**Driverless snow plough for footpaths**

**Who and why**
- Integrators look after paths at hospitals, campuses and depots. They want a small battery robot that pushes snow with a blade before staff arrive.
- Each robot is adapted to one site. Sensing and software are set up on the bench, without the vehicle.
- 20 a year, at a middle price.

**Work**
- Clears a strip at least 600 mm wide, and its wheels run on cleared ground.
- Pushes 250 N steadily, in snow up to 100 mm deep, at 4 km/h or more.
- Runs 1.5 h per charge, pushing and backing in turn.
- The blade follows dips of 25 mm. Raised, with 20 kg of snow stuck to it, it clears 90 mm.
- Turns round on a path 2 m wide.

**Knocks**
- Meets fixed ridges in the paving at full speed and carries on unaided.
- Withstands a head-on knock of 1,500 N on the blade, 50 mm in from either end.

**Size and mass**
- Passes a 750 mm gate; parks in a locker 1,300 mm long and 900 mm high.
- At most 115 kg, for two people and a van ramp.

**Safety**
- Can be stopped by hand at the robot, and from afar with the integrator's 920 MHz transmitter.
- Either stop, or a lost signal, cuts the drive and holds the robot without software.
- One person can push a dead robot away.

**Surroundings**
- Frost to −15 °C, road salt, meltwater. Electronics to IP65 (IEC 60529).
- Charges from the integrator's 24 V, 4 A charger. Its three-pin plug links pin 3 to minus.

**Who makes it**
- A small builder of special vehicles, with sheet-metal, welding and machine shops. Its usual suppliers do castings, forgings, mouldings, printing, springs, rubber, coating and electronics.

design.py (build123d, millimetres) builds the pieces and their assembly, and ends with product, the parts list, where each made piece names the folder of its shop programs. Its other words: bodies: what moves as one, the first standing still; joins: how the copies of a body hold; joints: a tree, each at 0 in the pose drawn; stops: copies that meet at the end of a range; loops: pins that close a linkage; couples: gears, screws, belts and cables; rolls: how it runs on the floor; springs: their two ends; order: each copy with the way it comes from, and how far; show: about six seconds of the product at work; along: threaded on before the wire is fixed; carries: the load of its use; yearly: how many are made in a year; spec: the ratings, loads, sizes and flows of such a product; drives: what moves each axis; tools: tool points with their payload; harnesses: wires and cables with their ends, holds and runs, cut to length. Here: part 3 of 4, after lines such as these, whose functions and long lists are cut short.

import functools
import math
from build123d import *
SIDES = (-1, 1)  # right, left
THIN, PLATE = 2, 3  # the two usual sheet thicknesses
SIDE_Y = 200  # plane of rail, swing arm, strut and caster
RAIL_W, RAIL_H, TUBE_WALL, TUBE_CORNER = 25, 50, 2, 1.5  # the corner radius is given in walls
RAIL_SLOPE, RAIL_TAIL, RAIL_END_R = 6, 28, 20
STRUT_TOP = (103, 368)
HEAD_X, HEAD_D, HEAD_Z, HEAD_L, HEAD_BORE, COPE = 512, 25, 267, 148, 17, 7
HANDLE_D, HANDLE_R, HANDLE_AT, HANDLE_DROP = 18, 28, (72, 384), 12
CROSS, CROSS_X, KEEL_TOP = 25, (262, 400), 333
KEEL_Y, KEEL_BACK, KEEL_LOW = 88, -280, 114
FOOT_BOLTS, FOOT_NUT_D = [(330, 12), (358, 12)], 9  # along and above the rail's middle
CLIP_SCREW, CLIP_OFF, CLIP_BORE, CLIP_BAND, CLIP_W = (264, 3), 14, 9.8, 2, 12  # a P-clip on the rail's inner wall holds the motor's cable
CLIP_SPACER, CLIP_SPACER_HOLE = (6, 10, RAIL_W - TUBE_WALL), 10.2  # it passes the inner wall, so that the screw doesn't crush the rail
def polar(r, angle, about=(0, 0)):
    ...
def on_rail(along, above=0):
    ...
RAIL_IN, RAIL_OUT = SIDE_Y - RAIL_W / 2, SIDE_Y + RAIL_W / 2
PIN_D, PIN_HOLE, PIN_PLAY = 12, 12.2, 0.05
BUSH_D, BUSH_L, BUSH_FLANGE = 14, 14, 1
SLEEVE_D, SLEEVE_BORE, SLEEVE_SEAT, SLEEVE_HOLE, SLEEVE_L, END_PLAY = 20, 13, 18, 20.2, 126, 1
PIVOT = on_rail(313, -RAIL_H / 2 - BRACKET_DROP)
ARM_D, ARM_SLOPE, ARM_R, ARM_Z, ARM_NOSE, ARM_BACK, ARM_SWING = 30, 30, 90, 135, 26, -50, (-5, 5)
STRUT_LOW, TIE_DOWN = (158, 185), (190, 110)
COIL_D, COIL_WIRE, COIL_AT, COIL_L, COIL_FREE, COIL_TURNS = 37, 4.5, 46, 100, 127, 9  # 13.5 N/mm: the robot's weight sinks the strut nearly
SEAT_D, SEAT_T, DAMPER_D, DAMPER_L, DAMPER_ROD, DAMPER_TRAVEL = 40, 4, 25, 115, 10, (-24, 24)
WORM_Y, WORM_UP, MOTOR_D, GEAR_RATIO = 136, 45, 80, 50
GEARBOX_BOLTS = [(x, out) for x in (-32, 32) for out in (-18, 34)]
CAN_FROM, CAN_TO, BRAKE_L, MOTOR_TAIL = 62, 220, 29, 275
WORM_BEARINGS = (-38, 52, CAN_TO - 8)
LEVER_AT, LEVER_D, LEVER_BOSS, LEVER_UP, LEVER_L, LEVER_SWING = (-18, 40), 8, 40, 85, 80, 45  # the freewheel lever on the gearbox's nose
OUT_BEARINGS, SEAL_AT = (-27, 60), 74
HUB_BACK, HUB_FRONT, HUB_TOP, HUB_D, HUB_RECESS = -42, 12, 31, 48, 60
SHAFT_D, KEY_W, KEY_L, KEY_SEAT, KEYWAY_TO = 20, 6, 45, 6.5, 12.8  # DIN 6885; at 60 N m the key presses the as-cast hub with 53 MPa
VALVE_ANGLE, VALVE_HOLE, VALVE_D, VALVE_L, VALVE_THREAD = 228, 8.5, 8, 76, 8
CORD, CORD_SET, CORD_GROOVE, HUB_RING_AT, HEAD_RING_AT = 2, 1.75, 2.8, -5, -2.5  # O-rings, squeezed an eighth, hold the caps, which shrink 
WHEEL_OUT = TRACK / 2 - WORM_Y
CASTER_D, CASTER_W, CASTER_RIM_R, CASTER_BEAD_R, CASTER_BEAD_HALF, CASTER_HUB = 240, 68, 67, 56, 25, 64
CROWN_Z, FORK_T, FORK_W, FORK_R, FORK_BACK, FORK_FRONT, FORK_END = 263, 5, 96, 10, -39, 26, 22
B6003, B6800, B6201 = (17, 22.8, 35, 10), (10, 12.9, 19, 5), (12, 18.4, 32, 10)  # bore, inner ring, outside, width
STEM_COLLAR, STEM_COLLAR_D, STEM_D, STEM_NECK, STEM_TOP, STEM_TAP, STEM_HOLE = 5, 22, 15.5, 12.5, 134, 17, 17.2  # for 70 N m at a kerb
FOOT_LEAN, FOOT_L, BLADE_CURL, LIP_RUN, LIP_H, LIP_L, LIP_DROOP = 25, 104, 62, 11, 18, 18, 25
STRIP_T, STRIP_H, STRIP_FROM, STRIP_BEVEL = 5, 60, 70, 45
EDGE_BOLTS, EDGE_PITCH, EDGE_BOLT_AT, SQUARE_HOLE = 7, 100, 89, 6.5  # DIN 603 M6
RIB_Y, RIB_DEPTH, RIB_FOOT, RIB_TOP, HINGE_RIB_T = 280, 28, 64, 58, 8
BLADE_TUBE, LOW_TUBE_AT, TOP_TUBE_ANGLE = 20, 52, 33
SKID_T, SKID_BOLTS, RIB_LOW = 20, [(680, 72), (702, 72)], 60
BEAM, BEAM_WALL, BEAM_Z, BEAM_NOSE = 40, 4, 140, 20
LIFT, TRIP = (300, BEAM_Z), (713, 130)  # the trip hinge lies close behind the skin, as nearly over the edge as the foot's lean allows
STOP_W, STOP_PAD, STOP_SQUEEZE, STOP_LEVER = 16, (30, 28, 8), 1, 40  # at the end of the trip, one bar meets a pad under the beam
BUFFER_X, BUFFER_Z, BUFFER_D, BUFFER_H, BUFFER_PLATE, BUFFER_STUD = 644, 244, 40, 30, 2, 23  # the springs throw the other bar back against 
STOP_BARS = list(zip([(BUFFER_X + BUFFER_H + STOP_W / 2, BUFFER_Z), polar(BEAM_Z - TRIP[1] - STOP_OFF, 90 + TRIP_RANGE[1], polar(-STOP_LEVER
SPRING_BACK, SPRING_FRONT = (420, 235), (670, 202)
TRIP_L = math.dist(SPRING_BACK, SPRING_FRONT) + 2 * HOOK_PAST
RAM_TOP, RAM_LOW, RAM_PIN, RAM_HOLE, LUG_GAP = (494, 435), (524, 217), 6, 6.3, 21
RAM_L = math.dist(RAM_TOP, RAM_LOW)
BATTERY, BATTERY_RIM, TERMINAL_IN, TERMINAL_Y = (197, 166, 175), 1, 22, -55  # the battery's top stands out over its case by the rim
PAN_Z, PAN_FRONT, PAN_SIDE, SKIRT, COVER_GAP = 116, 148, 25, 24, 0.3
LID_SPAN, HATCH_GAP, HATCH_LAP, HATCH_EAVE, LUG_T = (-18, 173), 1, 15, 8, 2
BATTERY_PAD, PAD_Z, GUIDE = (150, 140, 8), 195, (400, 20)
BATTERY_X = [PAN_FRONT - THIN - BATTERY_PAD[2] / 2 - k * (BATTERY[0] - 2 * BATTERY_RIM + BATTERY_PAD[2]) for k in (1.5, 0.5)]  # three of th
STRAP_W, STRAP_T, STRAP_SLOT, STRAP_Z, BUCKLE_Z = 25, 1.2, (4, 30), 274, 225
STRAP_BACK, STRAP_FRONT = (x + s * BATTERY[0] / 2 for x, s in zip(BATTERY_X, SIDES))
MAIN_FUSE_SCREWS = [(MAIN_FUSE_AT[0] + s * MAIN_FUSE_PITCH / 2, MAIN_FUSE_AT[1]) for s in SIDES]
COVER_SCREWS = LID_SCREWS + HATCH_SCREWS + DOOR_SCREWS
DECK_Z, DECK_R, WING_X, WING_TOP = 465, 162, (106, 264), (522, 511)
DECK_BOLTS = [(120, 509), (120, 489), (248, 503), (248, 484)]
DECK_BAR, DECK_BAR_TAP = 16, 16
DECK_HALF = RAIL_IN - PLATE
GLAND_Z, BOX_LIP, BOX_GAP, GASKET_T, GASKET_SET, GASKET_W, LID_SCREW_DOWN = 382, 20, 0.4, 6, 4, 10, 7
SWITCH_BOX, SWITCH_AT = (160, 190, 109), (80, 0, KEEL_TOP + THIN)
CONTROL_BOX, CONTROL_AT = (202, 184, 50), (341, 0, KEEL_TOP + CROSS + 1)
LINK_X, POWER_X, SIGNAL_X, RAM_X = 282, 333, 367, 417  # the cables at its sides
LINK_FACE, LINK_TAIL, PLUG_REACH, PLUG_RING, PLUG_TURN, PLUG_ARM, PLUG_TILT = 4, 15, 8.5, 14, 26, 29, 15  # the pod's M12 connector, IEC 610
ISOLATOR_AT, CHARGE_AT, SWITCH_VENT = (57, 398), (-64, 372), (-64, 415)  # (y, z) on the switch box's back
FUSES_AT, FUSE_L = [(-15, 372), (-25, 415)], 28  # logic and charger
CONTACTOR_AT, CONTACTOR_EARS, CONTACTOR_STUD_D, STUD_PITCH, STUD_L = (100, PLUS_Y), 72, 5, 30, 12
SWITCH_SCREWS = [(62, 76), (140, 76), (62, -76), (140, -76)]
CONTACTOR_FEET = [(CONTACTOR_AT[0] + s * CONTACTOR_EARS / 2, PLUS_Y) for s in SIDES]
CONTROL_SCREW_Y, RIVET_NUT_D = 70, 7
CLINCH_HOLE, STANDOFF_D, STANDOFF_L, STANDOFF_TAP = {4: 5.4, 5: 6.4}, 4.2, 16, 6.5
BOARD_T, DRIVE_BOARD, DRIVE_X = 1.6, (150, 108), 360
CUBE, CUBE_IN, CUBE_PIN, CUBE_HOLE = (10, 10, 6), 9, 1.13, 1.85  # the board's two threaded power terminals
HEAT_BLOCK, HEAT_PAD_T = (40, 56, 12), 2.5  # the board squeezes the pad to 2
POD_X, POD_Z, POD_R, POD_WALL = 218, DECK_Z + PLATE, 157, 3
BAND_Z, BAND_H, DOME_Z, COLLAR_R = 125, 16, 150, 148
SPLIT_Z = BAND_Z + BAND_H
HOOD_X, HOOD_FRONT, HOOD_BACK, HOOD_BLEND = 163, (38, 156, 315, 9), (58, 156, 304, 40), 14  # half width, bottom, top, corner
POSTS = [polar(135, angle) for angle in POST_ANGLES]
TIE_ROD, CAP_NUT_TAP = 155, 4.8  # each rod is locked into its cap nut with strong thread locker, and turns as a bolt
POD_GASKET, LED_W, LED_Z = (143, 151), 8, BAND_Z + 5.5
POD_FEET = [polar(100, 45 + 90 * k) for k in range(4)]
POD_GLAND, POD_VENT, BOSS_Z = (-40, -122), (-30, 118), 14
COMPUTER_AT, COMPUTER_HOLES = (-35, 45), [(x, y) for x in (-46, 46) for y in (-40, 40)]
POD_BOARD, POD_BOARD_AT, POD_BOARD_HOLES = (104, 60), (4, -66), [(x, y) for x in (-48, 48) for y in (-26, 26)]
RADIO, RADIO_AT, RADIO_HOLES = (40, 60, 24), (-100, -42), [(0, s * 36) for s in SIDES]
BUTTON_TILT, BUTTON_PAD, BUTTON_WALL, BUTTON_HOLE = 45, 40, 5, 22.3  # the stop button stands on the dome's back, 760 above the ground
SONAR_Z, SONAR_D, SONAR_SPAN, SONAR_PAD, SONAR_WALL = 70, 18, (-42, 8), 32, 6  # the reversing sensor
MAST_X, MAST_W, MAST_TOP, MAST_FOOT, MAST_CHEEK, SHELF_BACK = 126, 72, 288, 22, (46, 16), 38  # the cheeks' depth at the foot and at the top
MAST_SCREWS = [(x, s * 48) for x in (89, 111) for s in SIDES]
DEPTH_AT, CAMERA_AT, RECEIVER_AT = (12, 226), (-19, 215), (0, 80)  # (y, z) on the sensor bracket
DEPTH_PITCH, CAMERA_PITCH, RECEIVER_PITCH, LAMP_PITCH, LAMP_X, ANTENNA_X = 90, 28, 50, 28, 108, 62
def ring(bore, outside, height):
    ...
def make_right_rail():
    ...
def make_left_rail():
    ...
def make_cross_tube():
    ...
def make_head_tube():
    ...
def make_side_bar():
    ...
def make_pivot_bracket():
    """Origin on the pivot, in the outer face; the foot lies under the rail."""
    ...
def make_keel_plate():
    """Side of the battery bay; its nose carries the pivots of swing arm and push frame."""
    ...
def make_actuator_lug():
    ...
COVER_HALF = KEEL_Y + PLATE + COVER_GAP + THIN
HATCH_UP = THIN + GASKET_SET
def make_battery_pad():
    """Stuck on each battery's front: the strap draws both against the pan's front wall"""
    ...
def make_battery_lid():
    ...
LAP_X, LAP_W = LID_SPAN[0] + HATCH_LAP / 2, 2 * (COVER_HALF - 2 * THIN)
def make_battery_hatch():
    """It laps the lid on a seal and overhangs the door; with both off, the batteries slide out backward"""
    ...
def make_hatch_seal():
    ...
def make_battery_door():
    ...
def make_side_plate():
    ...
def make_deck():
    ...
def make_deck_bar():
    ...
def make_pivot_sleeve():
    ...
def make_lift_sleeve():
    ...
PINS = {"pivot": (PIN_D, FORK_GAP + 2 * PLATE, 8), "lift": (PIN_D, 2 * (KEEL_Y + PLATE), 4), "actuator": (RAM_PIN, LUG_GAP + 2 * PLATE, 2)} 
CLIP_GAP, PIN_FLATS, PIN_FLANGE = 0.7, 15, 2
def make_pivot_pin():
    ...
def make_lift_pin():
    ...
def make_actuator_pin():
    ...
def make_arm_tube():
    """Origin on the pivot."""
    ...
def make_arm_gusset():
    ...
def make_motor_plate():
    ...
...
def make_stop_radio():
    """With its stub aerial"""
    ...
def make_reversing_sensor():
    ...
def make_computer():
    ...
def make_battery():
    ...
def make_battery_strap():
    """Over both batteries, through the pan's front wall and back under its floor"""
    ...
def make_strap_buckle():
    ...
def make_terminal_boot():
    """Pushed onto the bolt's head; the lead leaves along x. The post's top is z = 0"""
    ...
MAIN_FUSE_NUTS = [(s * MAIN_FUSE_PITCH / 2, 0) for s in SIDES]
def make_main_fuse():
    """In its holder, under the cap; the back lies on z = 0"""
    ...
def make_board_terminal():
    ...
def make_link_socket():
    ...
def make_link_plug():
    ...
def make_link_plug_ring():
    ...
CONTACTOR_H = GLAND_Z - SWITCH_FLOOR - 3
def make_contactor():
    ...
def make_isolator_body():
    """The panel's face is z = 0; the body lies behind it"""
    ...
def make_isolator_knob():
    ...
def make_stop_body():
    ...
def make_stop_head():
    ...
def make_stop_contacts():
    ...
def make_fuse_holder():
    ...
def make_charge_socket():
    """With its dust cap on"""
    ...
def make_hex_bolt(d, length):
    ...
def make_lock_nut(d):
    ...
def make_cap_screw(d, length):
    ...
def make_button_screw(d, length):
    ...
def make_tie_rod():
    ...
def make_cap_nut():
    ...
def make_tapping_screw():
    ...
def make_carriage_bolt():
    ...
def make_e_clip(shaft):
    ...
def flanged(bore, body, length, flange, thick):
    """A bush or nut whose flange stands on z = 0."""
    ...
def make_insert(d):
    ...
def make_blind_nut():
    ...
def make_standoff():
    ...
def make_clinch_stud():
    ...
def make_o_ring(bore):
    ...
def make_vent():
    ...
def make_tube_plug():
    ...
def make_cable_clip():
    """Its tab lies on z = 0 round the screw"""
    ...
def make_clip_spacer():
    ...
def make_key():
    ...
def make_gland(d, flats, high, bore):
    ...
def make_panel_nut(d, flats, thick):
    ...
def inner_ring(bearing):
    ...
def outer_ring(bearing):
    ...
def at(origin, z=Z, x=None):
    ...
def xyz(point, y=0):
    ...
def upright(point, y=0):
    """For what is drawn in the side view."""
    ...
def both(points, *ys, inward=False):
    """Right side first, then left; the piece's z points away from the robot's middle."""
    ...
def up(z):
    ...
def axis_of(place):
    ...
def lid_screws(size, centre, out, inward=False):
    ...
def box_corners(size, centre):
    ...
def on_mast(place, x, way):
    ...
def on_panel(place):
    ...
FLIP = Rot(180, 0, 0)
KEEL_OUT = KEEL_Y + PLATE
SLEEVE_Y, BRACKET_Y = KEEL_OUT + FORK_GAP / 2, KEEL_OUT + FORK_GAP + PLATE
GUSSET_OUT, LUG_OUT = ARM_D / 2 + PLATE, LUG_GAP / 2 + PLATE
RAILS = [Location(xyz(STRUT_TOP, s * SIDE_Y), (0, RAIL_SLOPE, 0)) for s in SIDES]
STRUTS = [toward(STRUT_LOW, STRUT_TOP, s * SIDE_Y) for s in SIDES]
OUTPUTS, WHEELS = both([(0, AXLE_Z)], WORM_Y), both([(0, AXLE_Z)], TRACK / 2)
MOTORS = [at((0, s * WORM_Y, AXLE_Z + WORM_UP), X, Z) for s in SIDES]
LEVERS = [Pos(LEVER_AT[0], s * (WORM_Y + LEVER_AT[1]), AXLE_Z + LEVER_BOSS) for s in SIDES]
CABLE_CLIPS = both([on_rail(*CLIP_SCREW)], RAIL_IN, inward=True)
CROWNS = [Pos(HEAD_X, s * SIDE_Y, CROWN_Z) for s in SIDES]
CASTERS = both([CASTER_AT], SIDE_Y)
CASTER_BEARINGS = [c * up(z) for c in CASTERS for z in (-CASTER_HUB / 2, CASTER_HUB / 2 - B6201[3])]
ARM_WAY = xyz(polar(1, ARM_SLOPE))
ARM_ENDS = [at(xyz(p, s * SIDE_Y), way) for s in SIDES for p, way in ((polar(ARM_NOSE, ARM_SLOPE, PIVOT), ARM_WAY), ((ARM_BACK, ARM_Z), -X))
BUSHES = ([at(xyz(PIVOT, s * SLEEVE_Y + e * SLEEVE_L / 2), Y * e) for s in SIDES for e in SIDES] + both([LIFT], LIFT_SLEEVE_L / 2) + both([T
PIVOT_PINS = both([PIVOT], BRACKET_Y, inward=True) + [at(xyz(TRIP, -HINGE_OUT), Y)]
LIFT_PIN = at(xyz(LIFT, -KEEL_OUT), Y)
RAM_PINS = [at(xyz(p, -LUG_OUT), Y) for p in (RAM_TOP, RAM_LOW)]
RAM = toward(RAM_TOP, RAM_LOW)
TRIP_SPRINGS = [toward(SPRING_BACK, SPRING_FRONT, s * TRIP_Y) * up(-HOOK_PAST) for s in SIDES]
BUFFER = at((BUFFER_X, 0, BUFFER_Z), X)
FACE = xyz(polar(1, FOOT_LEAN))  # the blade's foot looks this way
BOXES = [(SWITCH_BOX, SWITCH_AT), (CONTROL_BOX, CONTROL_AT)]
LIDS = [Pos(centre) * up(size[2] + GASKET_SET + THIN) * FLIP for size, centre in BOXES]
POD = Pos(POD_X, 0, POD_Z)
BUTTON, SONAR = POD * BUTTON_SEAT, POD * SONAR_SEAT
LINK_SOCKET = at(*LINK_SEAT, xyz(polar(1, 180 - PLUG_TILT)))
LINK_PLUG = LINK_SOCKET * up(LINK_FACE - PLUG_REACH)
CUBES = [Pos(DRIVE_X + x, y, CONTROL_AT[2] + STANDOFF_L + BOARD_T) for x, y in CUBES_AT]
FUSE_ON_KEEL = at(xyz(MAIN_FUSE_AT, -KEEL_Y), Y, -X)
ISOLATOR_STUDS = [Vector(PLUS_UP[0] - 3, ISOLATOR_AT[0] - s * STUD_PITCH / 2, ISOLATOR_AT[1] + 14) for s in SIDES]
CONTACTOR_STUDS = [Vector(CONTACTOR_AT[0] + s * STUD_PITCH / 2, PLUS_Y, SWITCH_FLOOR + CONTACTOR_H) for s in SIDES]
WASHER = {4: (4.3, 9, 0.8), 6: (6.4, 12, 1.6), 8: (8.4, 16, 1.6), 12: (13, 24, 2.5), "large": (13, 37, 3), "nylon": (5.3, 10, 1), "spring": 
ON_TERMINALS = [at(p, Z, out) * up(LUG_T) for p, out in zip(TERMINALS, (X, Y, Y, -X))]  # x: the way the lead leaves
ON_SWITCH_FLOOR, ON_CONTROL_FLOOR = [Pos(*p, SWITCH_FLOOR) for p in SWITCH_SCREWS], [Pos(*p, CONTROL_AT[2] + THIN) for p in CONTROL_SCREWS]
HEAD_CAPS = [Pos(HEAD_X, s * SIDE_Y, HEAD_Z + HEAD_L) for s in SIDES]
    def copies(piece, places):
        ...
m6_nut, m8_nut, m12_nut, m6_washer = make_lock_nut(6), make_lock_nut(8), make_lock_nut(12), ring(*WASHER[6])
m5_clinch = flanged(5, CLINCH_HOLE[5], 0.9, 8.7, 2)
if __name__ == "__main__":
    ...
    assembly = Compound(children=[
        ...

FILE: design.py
        *copies(make_keel_plate(), [upright(LIFT, s * (KEEL_Y + PLATE / 2)) for s in SIDES]),  # Keel plate
        *copies(make_cross_tube(), [Pos(x, 0, KEEL_TOP + CROSS / 2) for x in CROSS_X]),  # Cross tube
        *copies(make_actuator_lug(), [upright(RAM_TOP, s * (LUG_OUT - PLATE / 2)) for s in SIDES]),  # Actuator lug
        RAILS[0] * make_right_rail(),  # Right rail-1
        RAILS[1] * make_left_rail(),  # Left rail-1
        *copies(make_side_bar(), [r * Location((HANDLE_AT[0], -s * RAIL_W / 2, -HANDLE_DROP), (90 - 90 * s, 0, 0)) for r, s in zip(RAILS, SIDES)]),  # Side bar
        *copies(make_pivot_bracket(), [Location(xyz(PIVOT, s * BRACKET_Y), (0, RAIL_SLOPE, 90 + 90 * s)) for s in SIDES]),  # Pivot bracket
        *copies(make_head_tube(), [Location((HEAD_X, s * SIDE_Y, HEAD_Z), (0, 0, 90 + 90 * s)) for s in SIDES]),  # Head tube
        *copies(flanged(5, RIVET_NUT_D, 11, 10, 1), [Pos(*p, KEEL_TOP + CROSS) for p in CONTROL_SCREWS]),  # Rivet nut
        *copies(make_arm_tube(), [upright(PIVOT, s * SIDE_Y) for s in SIDES]),  # Arm tube
        *copies(make_pivot_sleeve(), both([PIVOT], SLEEVE_Y)),  # Pivot sleeve
        *copies(make_arm_gusset(), [upright(STRUT_LOW, s * SIDE_Y + e * (GUSSET_OUT - PLATE / 2)) for s in SIDES for e in SIDES]),  # Arm gusset
        *copies(make_motor_plate(), [Location((0, s * WORM_Y, ARM_Z + ARM_D / 2), (0, 0, 90 - 90 * s)) for s in SIDES]),  # Motor plate
        *copies(make_tube_plug(), ARM_ENDS),  # Tube plug
        *copies(flanged(PIN_D + 0.04, BUSH_D, BUSH_L, 20, BUSH_FLANGE), BUSHES),  # Bush
        *copies(make_pivot_pin(), PIVOT_PINS),  # Pivot pin
        *copies(make_e_clip(PIN_D), [p * up(PINS["pivot"][1] + CLIP_GAP) for p in PIVOT_PINS] + [LIFT_PIN * up(PINS["lift"][1] + CLIP_GAP)]),  # Pin clip
        *copies(make_tie_down_sleeve(), both([TIE_DOWN], SIDE_Y - TIE_SLEEVE[2] / 2)),  # Tie down sleeve
        *copies(make_hex_bolt(8, 50), both([STRUT_LOW, TIE_DOWN], SIDE_Y + GUSSET_OUT)),  # Gusset bolt
        *copies(m8_nut, both([STRUT_LOW, TIE_DOWN], SIDE_Y - GUSSET_OUT, inward=True)),  # Gusset nut
        *copies(make_damper_body(), STRUTS),  # Damper body
        *copies(make_damper_rod(), STRUTS),  # Damper rod
        *copies(make_damper_eye(), STRUTS),  # Damper eye
        *copies(make_strut_spring(), [p * up(COIL_AT) for p in STRUTS]),  # Strut spring
        *copies(make_spring_cup(), [p * up(SEAT_AT) for p in STRUTS]),  # Spring cup
        *copies(ring(*WASHER[8]), both([STRUT_TOP], RAIL_OUT)),  # Strut washer
        *copies(make_hex_bolt(8, 40), both([STRUT_TOP], RAIL_OUT + WASHER[8][2])),  # Strut bolt
        *copies(m8_nut, both([STRUT_TOP], DECK_HALF, inward=True)),  # Strut nut
        OUTPUTS[0] * make_gearbox_right(),  # Right gearbox-1
        OUTPUTS[1] * make_gearbox_left(),  # Left gearbox-1
        *copies(make_freewheel_lever(), LEVERS),  # Freewheel lever
        *copies(make_output_shaft(), OUTPUTS),  # Output shaft
        *copies(ring(25, 47, 12), [p * up(z) for p in OUTPUTS for z in OUT_BEARINGS]),  # Output bearing
        *copies(ring(25, 47, 7), [p * up(SEAL_AT) for p in OUTPUTS]),  # Shaft seal
        *copies(make_motor_housing(), MOTORS),  # Motor housing
        *copies(make_armature(), MOTORS),  # Armature
        *copies(ring(10, 26, 8), [p * up(z) for p in MOTORS for z in WORM_BEARINGS]),  # Armature bearing
        *copies(make_brake_coil(), [p * up(CAN_TO) for p in MOTORS]),  # Brake coil
        *copies(make_brake_disc(), [p * up(CAN_TO) for p in MOTORS]),  # Brake disc
        *copies(make_encoder_reader(), [p * up(CAN_TO + BRAKE_L) for p in MOTORS]),  # Encoder reader
        *copies(ring(8, 20, 10), [p * up(CAN_TO + BRAKE_L + 2) for p in MOTORS]),  # Encoder ring
        *copies(make_motor_cover(), [p * up(CAN_TO) for p in MOTORS]),  # Motor cover
        *copies(make_cap_screw(8, 20), [at((x, s * (WORM_Y + y), ARM_Z + ARM_D / 2), -Z) for s in SIDES for x, y in GEARBOX_BOLTS]),  # Gearbox screw
        *copies(make_clip_spacer(), [p * up(-CLIP_SPACER[2]) for p in CABLE_CLIPS]),  # Clip spacer
        *copies(make_cable_clip(), CABLE_CLIPS),  # Cable clip
        *copies(make_button_screw(5, 35), both([on_rail(*CLIP_SCREW)], RAIL_OUT)),  # Clip screw
        *copies(make_lock_nut(5), [p * up(CLIP_BAND) for p in CABLE_CLIPS]),  # Clip nut
        *copies(make_key(), [p * at((KEY_SEAT, 0, KEY_AT), X, Z) for p in OUTPUTS]),  # Key
        *copies(make_rear_wheel(), WHEELS),  # Rear wheel
        *copies(make_rear_tyre(), WHEELS),  # Rear tyre
        *copies(make_inner_tube(), WHEELS),  # Inner tube
        *copies(make_valve_cap(), [p * VALVE for p in WHEELS]),  # Valve cap
        *copies(ring(*WASHER["large"]), [p * up(HUB_FRONT) for p in WHEELS]),  # Wheel washer
        *copies(m12_nut, [p * up(HUB_FRONT + WASHER["large"][2]) for p in WHEELS]),  # Wheel nut
        *copies(make_hub_cap(), [p * up(HUB_TOP) for p in WHEELS]),  # Hub cap
        *copies(make_o_ring(HUB_RING), [p * up(HUB_TOP + HUB_RING_AT) for p in WHEELS]),  # Hub cap ring
        *copies(make_fork(), CROWNS),  # Fork
        *copies(make_stem(), CROWNS),  # Stem
        *copies(inner_ring(B6003), [p * up(STEM_COLLAR) for p in CROWNS]),  # Lower stem bearing inner
        *copies(outer_ring(B6003), [p * up(STEM_COLLAR) for p in CROWNS]),  # Lower stem bearing outer
        *copies(inner_ring(B6800), [p * up(STEM_TOP) for p in CROWNS]),  # Upper stem bearing inner
        *copies(outer_ring(B6800), [p * up(STEM_TOP) for p in CROWNS]),  # Upper stem bearing outer
        *copies(m6_washer, [p * up(STEM_TOP + B6800[3]) for p in CROWNS]),  # Stem washer
        *copies(make_button_screw(6, 16), [p * up(STEM_TOP + B6800[3] + WASHER[6][2]) for p in CROWNS]),  # Stem screw
        *copies(make_head_cap(), HEAD_CAPS),  # Head cap
        *copies(make_o_ring(HEAD_RING), [p * up(HEAD_RING_AT) for p in HEAD_CAPS]),  # Head cap ring
        *copies(make_caster_rim(), CASTERS),  # Caster rim
        *copies(make_caster_tyre(), CASTERS),  # Caster tyre
        *copies(inner_ring(B6201), CASTER_BEARINGS),  # Caster bearing inner
        *copies(outer_ring(B6201), CASTER_BEARINGS),  # Caster bearing outer
        *copies(ring(12.5, 17, CASTER_HUB - 2 * B6201[3]), [p * up(B6201[3] - CASTER_HUB / 2) for p in CASTERS]),  # Caster distance tube
        *copies(make_axle_spacer(), [p * up(z) for p in CASTERS for z in (FORK_T - FORK_W / 2, CASTER_HUB / 2)]),  # Axle spacer
        *copies(ring(*WASHER[12]), [p * up(FORK_W / 2) for p in CASTERS]),  # Axle washer
        *copies(make_hex_bolt(12, 120), [p * up(FORK_W / 2 + WASHER[12][2]) for p in CASTERS]),  # Axle bolt
        *copies(m12_nut, [p * FLIP * up(FORK_W / 2) for p in CASTERS]),  # Axle nut
        Pos(xyz(LIFT)) * make_push_beam(),  # Push beam-1
        upright(LIFT) * make_lift_sleeve(),  # Lift sleeve-1
        upright(TRIP) * make_trip_sleeve(),  # Trip sleeve-1
        *copies(make_lift_brace(), [at((LIFT[0] + SLEEVE_D / 2, s * BEAM / 2, LIFT[1]), Z * s, X) for s in SIDES]),  # Lift brace
        *copies(make_trip_brace(), [at((TRIP[0] - SLEEVE_D / 2, s * BEAM / 2, TRIP[1]), Z * -s, -X) for s in SIDES]),  # Trip brace
        *copies(make_lift_lug(), [upright(RAM_LOW, s * (LUG_OUT - PLATE / 2)) for s in SIDES]),  # Lift lug
        upright(SPRING_BACK) * make_rear_spring_bar(),  # Rear spring bar-1
        Pos(BUFFER_X - BEAM / 2, 0, BEAM_Z + BEAM / 2) * make_stop_post(),  # Stop post-1
        BUFFER * make_buffer_stud(),  # Buffer stud-1
        BUFFER * make_buffer_rubber(),  # Buffer rubber-1
        BUFFER * FLIP * up(BEAM_WALL) * m8_nut,  # Buffer nut-1
        LIFT_PIN * make_lift_pin(),  # Lift pin-1
        upright(TRIP) * make_blade_skin(),  # Blade skin-1
        *copies(make_end_rib(), [upright(TRIP, s * RIB_Y) for s in SIDES]),  # End rib
        *copies(make_hinge_rib(), [upright(TRIP, s * (HINGE_OUT - HINGE_RIB_T / 2)) for s in SIDES]),  # Hinge rib

        upright(TOP_TUBE) * Rot(0, 0, -TOP_TUBE_ANGLE) * make_blade_tube(),  # Blade tube-1
        *copies(make_foot_tube(), [upright(FOOT_TUBE, s * (HINGE_OUT + FOOT_TUBE_L / 2)) * Rot(0, 0, FOOT_LEAN) for s in SIDES]),  # Foot tube
        *copies(make_stop_bar(), [upright(p) * Rot(0, 0, turn) for p, turn in STOP_BARS]),  # Stop bar
        at((TRIP[0] - STOP_LEVER, 0, BEAM_Z - BEAM / 2), -Z) * make_stop_pad(),  # Stop pad-1
        upright(SPRING_FRONT) * make_front_spring_bar(),  # Front spring bar-1
        at(xyz(on_foot(STRIP_FROM + STRIP_H, THIN)), -FACE, -Y) * make_wear_strip(),  # Wear strip-1
        *copies(make_carriage_bolt(), [at(xyz(on_foot(EDGE_BOLT_AT), y), FACE) for y in EDGE_Y]),  # Edge bolt
        *copies(m6_washer, [at(xyz(on_foot(EDGE_BOLT_AT, THIN + STRIP_T), y), -FACE) for y in EDGE_Y]),  # Edge washer
        *copies(m6_nut, [at(xyz(on_foot(EDGE_BOLT_AT, THIN + STRIP_T + WASHER[6][2]), y), -FACE) for y in EDGE_Y]),  # Edge nut
        *copies(make_skid_shoe(), [upright(SKID_BOLTS[0], s * (HINGE_OUT + SKID_T / 2)) for s in SIDES]),  # Skid shoe
        *copies(m6_washer, both(SKID_BOLTS, HINGE_OUT + SKID_T)),  # Skid washer
        *copies(make_hex_bolt(6, 40), both(SKID_BOLTS, HINGE_OUT + SKID_T + WASHER[6][2])),  # Skid bolt
        *copies(m6_nut, both(SKID_BOLTS, HINGE_IN, inward=True)),  # Skid nut
        *copies(make_trip_spring(), TRIP_SPRINGS),  # Trip spring
        RAM * make_actuator_housing(),  # Actuator housing-1
        RAM * make_actuator_motor(),  # Actuator motor-1
        RAM * up(RAM_L) * make_actuator_rod(),  # Actuator rod-1
        *copies(make_actuator_pin(), RAM_PINS),  # Actuator pin
        *copies(make_e_clip(RAM_PIN), [p * up(PINS["actuator"][1] + CLIP_GAP) for p in RAM_PINS]),  # Actuator clip
        *copies(make_battery(), [Pos(x, 0, PAN_Z + THIN) for x in BATTERY_X]),  # Battery
        *copies(make_battery_pad(), [at((x + BATTERY[0] / 2 - BATTERY_RIM, 0, PAD_Z), X) for x in BATTERY_X]),  # Battery pad
        Pos() * make_battery_strap(),  # Battery strap-1
        at((STRAP_BACK - STRAP_T, 0, BUCKLE_Z), -X) * make_strap_buckle(),  # Strap buckle-1
        FUSE_ON_KEEL * make_main_fuse(),  # Main fuse-1
        *copies(make_button_screw(4, 10), [upright(p, -KEEL_OUT) for p in MAIN_FUSE_SCREWS]),  # Main fuse screw
        *copies(ring(*WASHER["spring"]), ON_TERMINALS),  # Terminal washer
        *copies(make_hex_bolt(6, 12), [p * up(WASHER["spring"][2]) for p in ON_TERMINALS]),  # Terminal bolt
        *copies(make_terminal_boot(), [p * up(-LUG_T) for p in ON_TERMINALS]),  # Terminal boot
        up(KEEL_TOP) * make_battery_lid(),  # Battery lid-1
        up(KEEL_TOP) * make_battery_hatch(),  # Battery hatch-1
        Pos(LAP_X, 0, KEEL_TOP + HATCH_UP - GASKET_T) * make_hatch_seal(),  # Hatch seal-1
        Pos(KEEL_BACK, 0, PAN_Z) * make_battery_door(),  # Battery door-1
        *copies(make_button_screw(5, 8), both(COVER_SCREWS, COVER_HALF)),  # Cover screw
        *copies(m5_clinch, both(COVER_SCREWS, KEEL_Y, inward=True)),  # Keel nut
        *copies(m5_clinch, [at((*p, KEEL_TOP), -Z) for p in SWITCH_SCREWS]),  # Lid nut
        Pos(SWITCH_AT) * make_switch_box(),  # Switch box-1
        Pos(CONTROL_AT) * make_control_box(),  # Control box-1
        LIDS[0] * make_switch_box_lid(),  # Switch box lid-1
        LIDS[1] * make_control_box_lid(),  # Control box lid-1
        LIDS[0] * up(THIN) * make_switch_box_gasket(),  # Switch box gasket-1
        LIDS[1] * up(THIN) * make_control_box_gasket(),  # Control box gasket-1
        *copies(corner_bead(SWITCH_BOX), box_corners(*BOXES[0])),  # Switch box sealant
        *copies(corner_bead(CONTROL_BOX), box_corners(*BOXES[1])),  # Control box sealant
        *copies(make_blind_nut(), [p for box in BOXES for p in lid_screws(*box, -THIN, True)]),  # Box nut
        *copies(make_button_screw(4, 8), [p for box in BOXES for p in lid_screws(*box, THIN + BOX_GAP)]),  # Lid screw
        *copies(ring(*WASHER["nylon"]), ON_SWITCH_FLOOR + ON_CONTROL_FLOOR),  # Sealing washer
        *copies(make_button_screw(5, 8), [p * up(WASHER["nylon"][2]) for p in ON_SWITCH_FLOOR]),  # Switch box screw
        *copies(make_button_screw(5, 16), [p * up(WASHER["nylon"][2]) for p in ON_CONTROL_FLOOR]),  # Control box screw
        *copies(make_clinch_stud(), [Pos(*p, SWITCH_AT[2]) for p in CONTACTOR_FEET]),  # Contactor stud
        *copies(make_lock_nut(5), [Pos(*p, SWITCH_FLOOR + PLATE) for p in CONTACTOR_FEET]),  # Contactor nut
        *copies(make_gland(12, 15, 21, 6.5), [at(*g) for g in SMALL_GLANDS]),  # Small gland
        *copies(make_panel_nut(12, 18, 5), [at(p - way * THIN, -way) for p, way in SMALL_GLANDS]),  # Small gland nut
        *copies(make_gland(16, 19, 23, 10), [at(*g) for g in POWER_GLANDS]),  # Large gland
        *copies(make_panel_nut(16, 22, 5), [at(p - way * THIN, -way) for p, way in POWER_GLANDS]),  # Large gland nut
        Pos(*CONTACTOR_AT, SWITCH_FLOOR) * make_contactor(),  # Contactor-1
        on_panel(ISOLATOR_AT) * make_isolator_body(),  # Isolator-1
        on_panel(ISOLATOR_AT) * make_isolator_knob(),  # Isolator knob-1
        on_panel(ISOLATOR_AT) * make_panel_nut(22, 28, 6),  # Isolator nut-1
        *copies(m6_nut, [at(p, X) * up(LUG_T) for p in ISOLATOR_STUDS] + [at(p) * up(t) for p, t in zip(CONTACTOR_STUDS, (LUG_T + 1, LUG_T))]),  # Stud nut
        *copies(make_fuse_holder(), [on_panel(p) for p in FUSES_AT]),  # Fuse holder
        *copies(make_panel_nut(12, 15, 3), [on_panel(p) * FLIP * up(THIN) for p in FUSES_AT]),  # Fuse holder nut
        on_panel(CHARGE_AT) * make_charge_socket(),  # Charge socket-1
        on_panel(CHARGE_AT) * FLIP * up(THIN) * make_panel_nut(16, 19, 3),  # Charge socket nut-1
        *copies(make_standoff(), [Pos(*p, CONTROL_AT[2]) for p in STANDOFFS]),  # Standoff
        Pos(POWER_X, 0, CONTROL_AT[2] + THIN) * make_heat_block(),  # Heat block-1
        Pos(POWER_X, 0, CONTROL_AT[2] + THIN + HEAT_BLOCK[2]) * make_thermal_pad(),  # Thermal pad-1
        Pos(DRIVE_X, 0, CONTROL_AT[2] + STANDOFF_L) * make_drive_board(),  # Drive board-1
        *copies(make_cap_screw(3, 6), [Pos(*p, CONTROL_AT[2] + STANDOFF_L + BOARD_T) for p in STANDOFFS]),  # Board screw
        *copies(make_board_terminal(), CUBES),  # Board terminal
        *copies(ring(*WASHER["small spring"]), [p * up(CUBE[2] + LUG_T) for p in CUBES]),  # Lug washer
        *copies(make_cap_screw(5, 8), [p * up(CUBE[2] + LUG_T + WASHER["small spring"][2]) for p in CUBES]),  # Lug screw
        LINK_SOCKET * make_link_socket(),  # Link socket-1
        at(*LINK_SEAT) * FLIP * up(THIN) * make_panel_nut(16, 19, 3),  # Link socket nut-1
        LINK_PLUG * make_link_plug(),  # Link plug-1
        LINK_PLUG * make_link_plug_ring(),  # Link plug ring-1
        *copies(make_side_plate(), [upright(STRUT_TOP, s * (RAIL_IN - PLATE / 2)) for s in SIDES]),  # Side plate
        *copies(make_hex_bolt(6, 16), both([on_rail(*b) for b in FOOT_BOLTS], DECK_HALF, inward=True)),  # Foot bolt
        *copies(ring(6, FOOT_NUT_D, 12), both([on_rail(*b) for b in FOOT_BOLTS], RAIL_IN)),  # Foot nut
        Pos(POD_X, 0, DECK_Z) * make_deck(),  # Deck-1
        upright((POD_X, DECK_Z - DECK_BAR / 2)) * make_deck_bar(),  # Deck bar-1
        *copies(make_hex_bolt(6, 16), both([(POD_X, DECK_Z - DECK_BAR / 2)], RAIL_IN)),  # Deck bar bolt
        *copies(make_hex_bolt(6, 16), both(DECK_BOLTS, DECK_HALF - PLATE, inward=True)),  # Deck bolt
        *copies(m6_nut, both(DECK_BOLTS, RAIL_IN)),  # Deck nut
        POD * make_pod_base(),  # Pod base-1
        POD * make_pod_dome(),  # Pod dome-1
        POD * up(BAND_Z) * make_light_band(),  # Light band-1
        POD * up(LED_Z - LED_W / 2) * make_light_strip(),  # Light strip-1
        POD * up(SPLIT_Z - GASKET_T) * make_pod_gasket(),  # Pod gasket-1
        *copies(make_vent(), [at(*v) for v in VENTS]),  # Vent
        *copies(make_panel_nut(12, 18, 5), [at(p - way * THIN, -way) for p, way in VENTS]),  # Vent nut
        BUTTON * make_stop_body(),  # Stop button body-1
        BUTTON * make_stop_head(),  # Stop button head-1
        BUTTON * make_stop_contacts(),  # Stop button contacts-1
        BUTTON * FLIP * up(BUTTON_WALL) * ring(22, 29, 6),  # Stop button nut-1
        SONAR * make_reversing_sensor(),  # Reversing sensor-1
        *copies(make_panel_nut(SONAR_D, 24, 4), [SONAR, SONAR * FLIP * up(SONAR_WALL)]),  # Reversing sensor nut
        on_mast((0, 0), HOOD_X, X) * make_window_surround(),  # Window surround-1
        on_mast((0, 0), HOOD_X, X) * make_window_pane(),  # Window pane-1
        *copies(make_insert(5), [POD * at(p, -Z) for p in POD_FEET]),  # Foot insert
        *copies(make_button_screw(5, 10), [POD * at((*p, -PLATE), -Z) for p in POD_FEET]),  # Pod screw
        *copies(make_insert(4), [POD * at((*p, SPLIT_Z), -Z) for p in POSTS] + [POD * Pos(*p, BOSS_Z) for p in MAST_SCREWS]),  # Shell insert
        *copies(ring(*WASHER[4]), [POD * at(p, -Z) for p in POSTS]),  # Tie rod washer
        *copies(make_tie_rod(), [POD * at(p, -Z) * up(WASHER[4][2] + CAP_NUT_TAP) for p in POSTS]),  # Tie rod
        *copies(make_cap_nut(), [POD * at(p, -Z) * up(WASHER[4][2]) for p in POSTS]),  # Tie rod nut
        *copies(make_cap_screw(4, 10), [POD * Pos(*p, BOSS_Z + THIN) for p in MAST_SCREWS]),  # Mast screw
        POD * make_sensor_bracket(),  # Sensor bracket-1
        on_mast(DEPTH_AT, MAST_X, X) * make_depth_camera(),  # Depth camera-1
        on_mast(CAMERA_AT, MAST_X, X) * make_camera(),  # Camera-1
        on_mast(RECEIVER_AT, MAST_X - THIN, -X) * make_receiver(),  # Receiver-1
        POD * Pos(LAMP_X, 0, MAST_TOP) * make_work_lamp(),  # Work lamp-1
        POD * Pos(ANTENNA_X, 0, MAST_TOP) * make_antenna(),  # Antenna-1
        *copies(make_cap_screw(3, 8), [on_mast(p, MAST_X - THIN, -X) for p in SENSOR_SCREWS] + [on_mast(p, MAST_X, X) for p in RECEIVER_SCREWS] + [POD * at((*p, MAST_TOP - THIN), -Z) for p in LAMP_SCREWS]),  # Sensor screw
        POD * Pos(*COMPUTER_AT, BOSS_Z) * make_computer(),  # Computer-1
        POD * Pos(*POD_BOARD_AT, BOSS_Z) * make_pod_board(),  # Pod board-1
        POD * Pos(*RADIO_AT, BOSS_Z) * make_stop_radio(),  # Stop radio-1
        *copies(make_tapping_screw(), [POD * Pos(*p, BOSS_Z + t) for places, t in ((COMPUTER_SCREWS + RADIO_SCREWS, THIN), (POD_BOARD_SCREWS, BOARD_T)) for p in places]),  # Tapping screw
    ])

# ---------------------------------------------------------------- pieces
STEEL, SHEET_ALU, STAINLESS, ACETAL = "mild steel S235", "aluminium 5052-H32", "stainless steel 304", "acetal (POM)"
SILVER, BLACK, DARK, GREY = "#b4b7b9 paint", "black paint", "#2c2d2e paint", "#9a9c9e paint"
MADE = [
    (STEEL, SILVER, ["Right rail", "Left rail", "Side bar", "Pivot bracket", "Head tube"]),
    (STEEL, DARK, ["Arm tube", "Pivot sleeve", "Arm gusset", "Motor plate"]),
    (STEEL, BLACK, ["Battery pan", "Keel plate", "Cross tube", "Actuator lug", "Push beam", "Lift sleeve", "Lift lug", "Rear spring bar", "Blade skin", "End rib", "Hinge rib", "Blade tube", "Stop bar", "Front spring bar",
                    "Battery lid", "Battery hatch", "Battery door", "Battery guide", "Lift brace", "Trip brace", "Foot tube", "Trip sleeve", "Stop post"]),
    ("structural steel S355", "#747877 paint", ["Fork", "Stem"]),
    ("stainless steel 17-4 PH", "stainless steel", ["Pivot pin"]),  # aged at H1150: a knock on the blade's corner bends the trip hinge's pin to 300 MPa
    (STAINLESS, "stainless steel", ["Lift pin", "Actuator pin", "Tie down sleeve", "Axle spacer", "Clip spacer"]),
    ("wear steel 450 HB", "#55585c paint", ["Wear strip"]),
    ("spring steel", "#8c2418 paint", ["Strut spring"]),
    ("spring steel", BLACK, ["Trip spring"]),
    ("aluminium A356", "#adaeb0 paint", ["Rear wheel"]),
    (SHEET_ALU, BLACK, ["Side plate", "Deck", "Switch box", "Switch box lid", "Sensor bracket"]),
    (SHEET_ALU, GREY, ["Control box", "Control box lid"]),
    ("aluminium 6061-T6", BLACK, ["Deck bar", "Spring cup"]),
    ("aluminium 6061-T6", "aluminium", ["Heat block"]),
    (ACETAL, "#4c4c4c plastic", ["Hub cap"]),
    (ACETAL, "black plastic", ["Head cap"]),
    ("HDPE", "black plastic", ["Skid shoe"]),
    ("rubber EPDM", "black rubber", ["Stop pad", "Battery pad"]),
    ("foam", "black foam", ["Switch box gasket", "Control box gasket", "Pod gasket", "Hatch seal"]),  # closed-cell EPDM
    ("silicone", "grey silicone", ["Thermal pad"]),  # filled to conduct heat
    ("PA12", "white paint", ["Pod base", "Pod dome"]),
    ("PA12", "black plastic", ["Window surround"]),
    ("acrylic", "#5cf08c plastic", ["Light band"]),
    ("acrylic", "clear", ["Window pane"]),
    ("FR4", "green", ["Drive board", "Pod board"]),
]
STANDARD = {
    "ISO4017 M8x50": ["Gusset bolt"], "ISO4017 M8x40": ["Strut bolt"], "ISO4017 M6x40": ["Skid bolt"], "ISO4017 M6x16": ["Foot bolt", "Deck bolt", "Deck bar bolt"], "ISO4017 M6x12": ["Terminal bolt"],
    "ISO7040 M5": ["Contactor nut", "Clip nut"], "ISO7040 M6": ["Edge nut", "Skid nut", "Stud nut", "Deck nut"], "ISO7040 M8": ["Gusset nut", "Strut nut", "Buffer nut"], "ISO7040 M12": ["Wheel nut", "Axle nut"],
    "ISO7089 M6": ["Stem washer", "Edge washer", "Skid washer"], "ISO7089 M8": ["Strut washer"], "ISO7089 M12": ["Axle washer"], "NYLON M5": ["Sealing washer"], "ISO7089 M4": ["Tie rod washer"],
    "ORING 56.5x2": ["Hub cap ring"], "ORING 15.5x2": ["Head cap ring"], "ISO4762 M5x8": ["Lug screw"], "ROD M4x155": ["Tie rod"], "DIN1587 M4": ["Tie rod nut"], "ISO7380 M5x35": ["Clip screw"], "ISO7380 M4x10": ["Main fuse screw"],
    "ISO4762 M8x20": ["Gearbox screw"], "ISO7380 M6x16": ["Stem screw"], "ISO4762 M4x10": ["Mast screw"], "ISO4762 M3x8": ["Sensor screw"], "ISO4762 M3x6": ["Board screw"],
    "ISO7380 M5x8": ["Cover screw", "Switch box screw"], "ISO7380 M5x10": ["Pod screw"], "ISO7380 M5x16": ["Control box screw"], "ISO7380 M4x8": ["Lid screw"], "TAPPING 2.9x9.5": ["Tapping screw"],
    "DIN6799 9": ["Pin clip"], "DIN6799 5": ["Actuator clip"], "CLINCH M5": ["Lid nut", "Keel nut"], "STUD M5x12": ["Contactor stud"], "INSERT M5x8": ["Foot insert"], "INSERT M4x8": ["Shell insert"],
}
IN_THE_WEATHER = ["Pin clip", "Actuator clip", "Gusset bolt", "Strut bolt", "Skid bolt", "Foot bolt", "Deck bolt", "Deck bar bolt", "Gearbox screw", "Clip screw", "Main fuse screw", "Cover screw", "Lid screw", "Pod screw",
                  "Edge washer", "Edge nut", "Axle washer", "Axle nut"]


def thread(male, d, pitch, start, end):
    return [{"male": male, "d": d, "pitch": pitch, "from": list(start), "to": list(end)}]


def tapped(places, d, pitch, z0, z1):
    return [t for p in places for t in thread(False, d, pitch, (*p, z0), (*p, z1))]


def screwed(d, pitch, z0, z1):
    return thread(True, d, pitch, (0, 0, z0), (0, 0, z1))


def nut(d, pitch, thick):
    return tapped([(0, 0)], d, pitch, 0, thick)


def gearbox_threads(way):
    return [t for x, z in GEARBOX_BOLTS for t in thread(False, 8, 1.25, (x, way * GEARBOX_FOOT, z), (x, way * (GEARBOX_FOOT - 17), z))]


# What is sold as a unit, and each of its parts: material, finish, grams, threads
UNITS = {
    "wheelchair motor 24 V 300 W with worm gearbox 50:1, freewheel lever, spring brake and magnetic encoder": {
        "Right gearbox": ("aluminium", DARK, 1150, gearbox_threads(-1)), "Left gearbox": ("aluminium", DARK, 1150, gearbox_threads(1)),
        "Output shaft": ("steel", "steel", 1250, screwed(12, 1.75, WHEEL_OUT + HUB_FRONT - 1, WHEEL_OUT + HUB_FRONT + 19)),
        "Output bearing": ("bearing steel", "steel", 80), "Shaft seal": ("rubber NBR", "black rubber", 12), "Motor housing": ("steel", BLACK, 2050), "Armature": ("steel and copper", "copper", 1930),
        "Armature bearing": ("bearing steel", "steel", 19), "Brake coil": ("steel", "zinc steel", 400), "Brake disc": ("steel", "blackened steel", 40), "Encoder reader": ("zinc", "zinc", 25),
        "Encoder ring": ("steel", "blackened steel", 20), "Motor cover": ("pa6", "black plastic", 35), "Freewheel lever": ("steel", BLACK, 65)},
    "oil damper 215 between eyes, stroke 48, with end stops": {
        "Damper body": ("steel", BLACK, 280), "Damper rod": ("steel", "chrome", 65, screwed(8, 1.25, SEAT_AT, ROD_END)),
        "Damper eye": ("steel", "blackened steel", 55, tapped([(0, 0)], 8, 1.25, SEAT_AT + SEAT_T, ROD_END + 2))},
    "block-tread tyre 2.75-10 with inner tube": {
        "Rear tyre": ("rubber", "black rubber", 1500), "Inner tube": ("butyl rubber", "black rubber", 330, thread(True, VALVE_D, 0.8, VALVE.position, (VALVE * up(-VALVE_THREAD)).position))},
    "tyre valve cap 8V1": {"Valve cap": ("polyethylene", "black plastic", 0.5, tapped([(0, 0)], VALVE_D, 0.8, 0, -VALVE_THREAD))},
    "pneumatic wheel 240 x 68 on a bolted steel rim, 100 kg": {"Caster rim": ("mild steel S235", "#8f9290 paint", 800), "Caster tyre": ("rubber", "black rubber", 780)},
    "BEARING 6201-2RS": {"Caster bearing inner": ("bearing steel", "steel", 10), "Caster bearing outer": ("bearing steel", "steel", 27)},
    "BEARING 6003-2RS": {"Lower stem bearing inner": ("bearing steel", "steel", 12), "Lower stem bearing outer": ("bearing steel", "steel", 27)},
    "BEARING 6800-2RS": {"Upper stem bearing inner": ("bearing steel", "steel", 1.7), "Upper stem bearing outer": ("bearing steel", "steel", 3.6)},
    "distance tube 12.5 x 17 x 44, steel": {"Caster distance tube": ("steel", "steel", 36)},
    "flanged plain bush 12 x 14 x 15, flange 20, plastic": {"Bush": ("filled pa6 with solid lubricant", "dark grey plastic", 1.1)},
    "rubber stop buffer 40 x 30 with one stud M8 x 23, 70 Shore A": {
        "Buffer stud": ("zinc steel", "zinc steel", 28, screwed(8, 1.25, -BUFFER_STUD, 0)), "Buffer rubber": ("rubber", "black rubber", 40)},
    "tube end plug or cap, plug for tube dia. 30 x 1-2.5": {"Tube plug": ("polyethylene", "black plastic", 3.9)},
    "spring lock washer M6, DIN 127 B, 6.1 x 11.8 x 1.6": {"Terminal washer": ("zinc steel", "zinc steel", 0.9)},
    "spring lock washer M5, DIN 127 B, 5.1 x 9.2 x 1.2": {"Lug washer": ("zinc steel", "zinc steel", 0.4)},
    "rubber-lined P-clip 10 x 12, DIN 3016": {"Cable clip": ("stainless steel", "black plastic", 6)},
    "lashing strap 25 x 1500 with cam buckle, 250 daN": {"Battery strap": ("fabric", "black fabric", 30), "Strap buckle": ("zinc", "zinc", 45)},
    "push-on battery terminal boot for M6": {"Terminal boot": ("rubber", "black rubber", 3)},
    "self-clinching nut M4, blind, steel": {"Box nut": ("steel", "zinc steel", 1.9, tapped([(0, 0)], 4, 0.7, -0.9, 7))},
    "self-clinching standoff M3 x 16, blind, steel": {"Standoff": ("steel", "zinc steel", 1.4, tapped([(0, 0)], 3, 0.5, STANDOFF_L, STANDOFF_L - STANDOFF_TAP))},
    "neutral-cure silicone sealant, from the cartridge": {"Switch box sealant": ("silicone", "grey silicone", 3), "Control box sealant": ("silicone", "grey silicone", 1.4)},
    "membrane vent plug M12 x 1.5 with lock nut, IP67": {"Vent": ("pa6", "black plastic", 2.5, screwed(12, 1.5, 0, -8)), "Vent nut": ("pa6", "black plastic", 1, nut(12, 1.5, 5))},
    "flush rivet nut M6, steel, 12 long as set": {"Foot nut": ("steel", "zinc steel", 3.4, nut(6, 1, 12))},
    "flanged rivet nut M5, steel, 12 long as set": {"Rivet nut": ("steel", "zinc steel", 2, tapped([(0, 0)], 5, 0.8, 1, -11))},
    "parallel key DIN6885 A 6 x 6 x 45, steel C45": {"Key": ("steel C45", "bright steel", 12.3)},
    "large washer ISO7093 M12, 37 x 3, zinc plated": {"Wheel washer": ("steel", "zinc steel", 22)},
    "hexagon bolt with shank ISO4014 M12 x 120, zinc flake": {"Axle bolt": ("steel", "zinc flake", 120, screwed(12, 1.75, -90, -120))},
    "carriage bolt M6 x 20, DIN 603, class 4.6, zinc flake": {"Edge bolt": ("steel", "zinc flake", 6.9, screwed(6, 1, -20, -5))},
    "self-locking linear actuator 24 V 36 W, 1200 N, 10 mm/s, stroke 75, with end switches, IP66": {
        "Actuator housing": ("aluminium and zinc", "aluminium", 450), "Actuator motor": ("steel", BLACK, 273), "Actuator rod": ("stainless steel", "chrome", 277)},
    "sealed lead-acid battery 12 V 38 Ah": {"Battery": ("ABS", "dark grey plastic", 13000, tapped([(s * (BATTERY[0] / 2 - TERMINAL_IN), TERMINAL_Y) for s in SIDES], 6, 1, BATTERY[2] + 3, BATTERY[2] - 9))},
    "sealed MAXI fuse holder with fuse 40 A 32 V and leads of 10 mm2, IP67": {"Main fuse": ("pa6", "black plastic", 35, tapped(MAIN_FUSE_NUTS, 4, 0.7, 0, 8))},
    "solder-in power terminal M5, 10 x 10, 85 A": {"Board terminal": ("brass", "tin", 4.5, nut(5, 0.8, CUBE[2]))},
    "circular connector M12 A, 5 pins, panel, front mount, with leads, 60 V, 4 A, IP67": {
        "Link socket": ("brass, nickel plated", "nickel", 21, screwed(16, 1.5, -LINK_TAIL, 0) + tapped([(0, 0)], 12, 1, LINK_FACE - PLUG_REACH - 0.5, LINK_FACE)),
        "Link socket nut": ("brass, nickel plated", "nickel", 2.8, nut(16, 1.5, 3))},
    "circular cable plug M12 A, 5 pins, angled, 60 V, 4 A": {"Link plug": ("pa66", "black plastic", 9.4), "Link plug ring": ("brass, nickel plated", "nickel", 13.5, screwed(12, 1, 0, PLUG_REACH))},
    "DC contactor 100 A, coil 24 V 6 W": {
        "Contactor": ("pa6", "black plastic", 280, [t for s in SIDES for t in thread(True, 6, 1, (s * STUD_PITCH / 2, 0, CONTACTOR_H - 2), (s * STUD_PITCH / 2, 0, CONTACTOR_H + STUD_L))])},
    "battery isolator switch 100 A 48 V with key, IP65": {
        "Isolator": ("pa6", "black plastic", 130, screwed(22, 1.5, -THIN, 10) + [t for s in SIDES for t in thread(True, 6, 1, (s * STUD_PITCH / 2, 14, -33), (s * STUD_PITCH / 2, 14, -35 - STUD_L))]),
        "Isolator knob": ("pa6", "red plastic", 8), "Isolator nut": ("pa6", "black plastic", 3, nut(22, 1.5, 6))},
    "emergency stop switch, mushroom 40, panel hole 22, 1 NC 6 A, IP65": {
        "Stop button body": ("pa6", "yellow plastic", 14, screwed(22, 1.5, -13, -0.5)), "Stop button head": ("pa6", "red plastic", 14), "Stop button contacts": ("pa6", "grey plastic", 17),
        "Stop button nut": ("pa6", "grey plastic", 4, nut(22, 1.5, 6))},
    "panel fuse holder with fuse 5 A, IP67": {"Fuse holder": ("pa6", "black plastic", 9, screwed(12, 1, -10, 0)), "Fuse holder nut": ("pa6", "black plastic", 1, nut(12, 1, 3))},
    "sealed circular connector, 16 mm panel socket, 3 pins, 7 A, with cap, IP67": {"Charge socket": ("zinc", "chrome", 14, screwed(16, 1, -9, 0)), "Charge socket nut": ("zinc", "chrome", 2, nut(16, 1, 3))},
    "nylon dome gland M12 x 1.5 with lock nut, for cable to 7": {"Small gland": ("pa6", "black plastic", 3.9, screwed(12, 1.5, 0, -7)), "Small gland nut": ("pa6", "black plastic", 1, nut(12, 1.5, 5))},
    "nylon dome gland M16 x 1.5 with lock nut, for cable to 10": {"Large gland": ("pa6", "black plastic", 6.4, screwed(16, 1.5, 0, -7)), "Large gland nut": ("pa6", "black plastic", 1.3, nut(16, 1.5, 5))},
    "green LED strip 24 V 5 W, self-adhesive, IP67": {"Light strip": ("silicone", "#5cf08c plastic", 30)},
    "stereo depth camera with inertial unit, USB 5 V 3 W": {"Depth camera": ("aluminium", "#3b4fb0 paint", 110, tapped(pair((0, 0), DEPTH_PITCH), 3, 0.5, 0, 8))},
    "colour camera, USB 5 V 1 W": {"Camera": ("aluminium", "aluminium", 25, tapped(pair((0, 0), CAMERA_PITCH), 3, 0.5, 0, 8))},
    "radio stop receiver 920 MHz with stub aerial and relay contact 3 A, 24 V 1 W": {"Stop radio": ("ABS", "grey plastic", 70)},
    "ultrasonic sensor M18 x 1 with two nuts, range 2 m, NPN output, 24 V 1 W, IP67": {
        "Reversing sensor": ("pbt", "black plastic", 25, screwed(SONAR_D, 1, *SONAR_SPAN)), "Reversing sensor nut": ("pbt", "black plastic", 1.3, nut(SONAR_D, 1, 4))},
    "RTK satellite receiver, USB 5 V 1 W": {"Receiver": ("ABS", "black plastic", 60, tapped(pair((0, 0), RECEIVER_PITCH), 3, 0.5, 0, 8))},
    "LED work lamp 24 V 2 W": {"Work lamp": ("aluminium", "white plastic", 45, tapped(pair((0, 0), LAMP_PITCH), 3, 0.5, 0, 8))},
    "satellite patch antenna, self-adhesive, with SMA lead": {"Antenna": ("ABS", "black plastic", 35)},
    "single-board computer in a finned case, 5 V 8 W": {"Computer": ("aluminium", "aluminium", 280)},
}
PIECES = {
    **{name: {"folder": name.lower().replace(" ", "_"), "material": material, "finish": finish} for material, finish, names in MADE for name in names},
    **{name: {"bought": size, **({"finish": "zinc flake"} if name in IN_THE_WEATHER else {})} for size, names in STANDARD.items() for name in names},
    **{name: {"bought": unit, **dict(zip(("material", "finish", "grams", "threads"), facts))} for unit, parts in UNITS.items() for name, facts in parts.items()},
}
PIECES["Inner tube"]["flexible"] = True


# ---------------------------------------------------------------- what each side has
def some(name, *numbers):
    return [f"{name}-{n}" for n in numbers]


def run_of(name, first, last):
    return some(name, *range(first, last + 1))


def put(names, way=Z, travel=60):
    return {"put": [names] if isinstance(names, str) else names, "from": list(way), "travel": travel}


def led(names, *moves):
    return {"put": names, "path": [list(move) for move in moves]}


def joined(how, names, to):
    return [[name, to, how] for name in names]


def hinge(name, on, moves, place, axis=Y, **more):
    return {"name": name, "type": "hinge", "on": on, "moves": moves, "at": list(place), "axis": list(axis), **more}


def slide(name, on, moves, place, travel, **more):
    return {**hinge(name, on, moves, place.position, axis_of(place), range=list(travel), **more), "type": "slide"}

def running_gear(k):
    """Bodies, joins, joints and steps of the right (0) or left (1) side."""
    s, side = SIDES[k], ("right", "left")[k]
    out, gearbox, side_rail, strut = Y * s, f"{side.title()} gearbox-1", f"{side.title()} rail-1", STRUTS[k]

    def one(name):
        return f"{name}-{k + 1}"

    def each(*names, per=1):
        return [copy for name in names for copy in run_of(name, k * per + 1, (k + 1) * per)]

    stator = [gearbox, *each("Shaft seal", "Motor housing", "Brake coil", "Encoder reader", "Motor cover"), *each("Output bearing", per=2), *each("Armature bearing", per=3)]
    rotor, gussets, bushes, plugs = each("Armature", "Brake disc", "Encoder ring"), each("Arm gusset", per=2), each("Bush", per=2), each("Tube plug", per=2)
    bolts, nuts, inners, outers = (each(name, per=2) for name in ("Gusset bolt", "Gusset nut", "Caster bearing inner", "Caster bearing outer"))
    arm, wheel, damper, rod, fork, caster = (f"{side} {name}" for name in ("swing arm", "wheel", "damper", "damper rod", "fork", "caster wheel"))
    return {
        "bodies": {
            arm: [*each("Arm tube", "Pivot sleeve", "Motor plate", "Tie down sleeve"), *gussets, *bushes, *plugs, *bolts, *nuts, *stator, *each("Gearbox screw", per=4)],
            wheel: each("Output shaft", "Key", "Rear wheel", "Rear tyre", "Inner tube", "Valve cap", "Wheel washer", "Wheel nut", "Hub cap", "Hub cap ring"),
            f"{side} armature": rotor, f"{side} freewheel": each("Freewheel lever"), damper: each("Damper body"), rod: each("Damper rod", "Strut spring", "Spring cup", "Damper eye"),
            fork: [*each("Fork", "Stem", "Lower stem bearing inner", "Upper stem bearing inner", "Stem washer", "Stem screw", "Caster distance tube", "Axle washer", "Axle bolt", "Axle nut"), *inners, *each("Axle spacer", per=2)],
            caster: [*each("Caster rim", "Caster tyre"), *outers]},
        "joins": [
            *joined("weld", [*each("Side bar", "Pivot bracket", "Head tube"), *some("Cross tube", 1, 2)], side_rail), *joined("crimp", each("Foot nut", per=2), side_rail),
            *joined("weld", ["Battery pan-1", *some("Cross tube", 1, 2)], one("Keel plate")), [one("Battery guide"), "Battery pan-1", "weld"],
            [one("Battery pad"), one("Battery"), "glue"], ["Battery strap-1", one("Battery"), "tie"],
            *joined("weld", [*each("Pivot sleeve", "Motor plate"), *gussets], one("Arm tube")), *joined("press", bushes, one("Pivot sleeve")), *joined("press", plugs, one("Arm tube")),
            [one("Rear tyre"), one("Rear wheel"), "press"],  # its beads are levered over the flange and pressed on by the air
            *joined("press", each("Hub cap", "Rear wheel"), one("Hub cap ring")), *joined("press", each("Head cap", "Head tube"), one("Head cap ring")),
            [one("Stem"), one("Fork"), "weld"], [one("Lower stem bearing inner"), one("Stem"), "press"],
            *joined("press", each("Lower stem bearing outer", "Upper stem bearing outer"), one("Head tube")), *joined("press", outers, one("Caster rim"))],
        "joints": [
            hinge(arm, "frame", arm, xyz(PIVOT, s * SLEEVE_Y), range=list(ARM_SWING)),  # below 0 the wheel drops into a hollow of the ground
            hinge(wheel, arm, wheel, WHEELS[k].position),
            hinge(f"{side} armature", arm, f"{side} armature", MOTORS[k].position, X),
            hinge(f"{side} freewheel", arm, f"{side} freewheel", LEVERS[k].position, Z * s, range=[0, LEVER_SWING], holds_by=[one("Freewheel lever"), gearbox]),
            hinge(f"{side} strut eye", arm, damper, strut.position, range=[-5, 5]),
            slide(f"{side} strut", damper, rod, strut, DAMPER_TRAVEL),
            hinge(f"{side} swivel", "frame", fork, CROWNS[k].position, Z),
            hinge(caster, fork, caster, CASTERS[k].position)],
        "loops": [{"between": [rod, "frame"], "at": list(xyz(STRUT_TOP, s * SIDE_Y)), "axis": list(Y)}],
        "couples": [{"follows": f"{side} armature", "drive": wheel, "ratio": GEAR_RATIO, "between": each("Armature", "Output shaft"), "unit": True}],
        "springs": [{"copy": one("Strut spring"), "from": [damper, list((strut * up(COIL_AT)).position)], "to": [rod, list((strut * up(SEAT_AT)).position)]},
                    {"copy": one("Trip spring"), "from": ["push frame", list(TRIP_SPRINGS[k].position)], "to": ["blade", list((TRIP_SPRINGS[k] * up(TRIP_L)).position)]}],
        # 300 W at 3000 rpm is 0.95 N m; through 50:1 at 70% that is 33 N m at 60 rpm. Both wheels push 330 N: 250 for the snow, 70 for rolling and the blade's drag
        "drives": [{"joint": wheel, "by": each("Motor housing", "Armature"), "rated": 33, "peak": 60, "speed": 360, "brake": True}],
        "arm steps": [
            {"group": arm, "steps": [
                {"put": each("Arm tube")}, put(one("Pivot sleeve"), -out), put(gussets[0], -Y), put(gussets[1], Y), put(one("Motor plate")), put(bushes[0], -Y), put(bushes[1], Y),
                put(plugs[0], ARM_WAY), put(plugs[1], -X), put(one("Tie down sleeve"), -Z), put(bolts[1], out), put(nuts[1], -out),
                put([*stator, *rotor, *each("Output shaft", "Freewheel lever")]), put(each("Gearbox screw", per=4), -Z)]},
            put(f"@{arm}", -Z, 220), put(one("Pivot pin"), out, 160), put(one("Pin clip"), -X, 25),
            put(one("Clip screw"), out, 40), put(one("Clip spacer"), -out, 40), put(one("Cable clip"), -out, 25), put(one("Clip nut"), -out, 25)],
        "strut steps": [
            put(each("Foot nut", per=2), -out, 25), put(one("Side plate"), Z, 150), put(each("Foot bolt", per=2), -out, 25),
            {"group": f"{side} strut", "steps": [{"put": each("Damper body", "Damper rod")}, put(one("Strut spring"), axis_of(strut), 170), put(one("Spring cup"), axis_of(strut)), put(one("Damper eye"), axis_of(strut))]},
            led([f"@{side} strut"], xyz(polar(-58, -RAIL_SLOPE)), out * 120),
            put(one("Strut washer"), out), put([one("Strut bolt"), bolts[0]], out), put([one("Strut nut"), nuts[0]], -out, 25)],
        "wheel steps": [
            put(one("Key"), X, 30),
            {"group": wheel, "steps": [{"put": each("Rear wheel")}, put(each("Rear tyre", "Inner tube"), out, 90), put(one("Valve cap"), axis_of(WHEELS[k] * VALVE), 10)]},
            put(f"@{wheel}", out, 100), put(one("Wheel washer"), out), put(one("Wheel nut"), out),
            {"group": f"{side} hub cap", "steps": [{"put": each("Hub cap")}, put(one("Hub cap ring"), -out, 15)]}, put(f"@{side} hub cap", out),
            {"group": caster, "steps": [{"put": each("Caster rim", "Caster tyre")}, put([inners[0], outers[0]], -out), put(one("Caster distance tube"), out, 80), put([inners[1], outers[1]], out)]},
            {"group": fork, "steps": [
                {"put": each("Fork")}, put(one("Stem")), put(each("Lower stem bearing inner", "Lower stem bearing outer"), Z, 150), put(each("Axle spacer", per=2), -Z), put(f"@{caster}", -Z, 160),
                put(one("Axle washer"), out), put(one("Axle bolt"), out, 130), put(one("Axle nut"), -out)]},
            put(f"@{fork}", -Z, 160), put(each("Upper stem bearing inner", "Upper stem bearing outer"), Z, 30), put(one("Stem washer"), Z, 30), put(one("Stem screw"), Z, 40),
            {"group": f"{side} head cap", "steps": [{"put": each("Head cap")}, put(one("Head cap ring"), -Z, 15)]}, put(f"@{side} head cap", Z, 20)],
    }


GEAR = [running_gear(k) for k in (0, 1)]


def of_both(key):
    return [item for side in GEAR for item in side[key]]


def gland_steps(size, glands, first):
    return [step for n, (_, way) in enumerate(glands, first) for step in (put(f"{size} gland-{n}", way, 20), put(f"{size} gland nut-{n}", -way, 12))]


def vent_steps(number):
    way = VENTS[number - 1][1]
    return [put(f"Vent-{number}", way, 20), put(f"Vent nut-{number}", -way, 12)]


def terminal_steps(*numbers):
    return [put(some(name, *numbers), Z, 25) for name in ("Terminal washer", "Terminal bolt", "Terminal boot")]


def from_sides(name, right, left, travel=40, inward=False):
    way = -Y if inward else Y
    return [put(some(name, *right), -way, travel), put(some(name, *left), way, travel)]


def sealed(box):
    return {"put": run_of(f"{box} sealant", 1, 4), "in_place": "poured"}  # laid with the gun
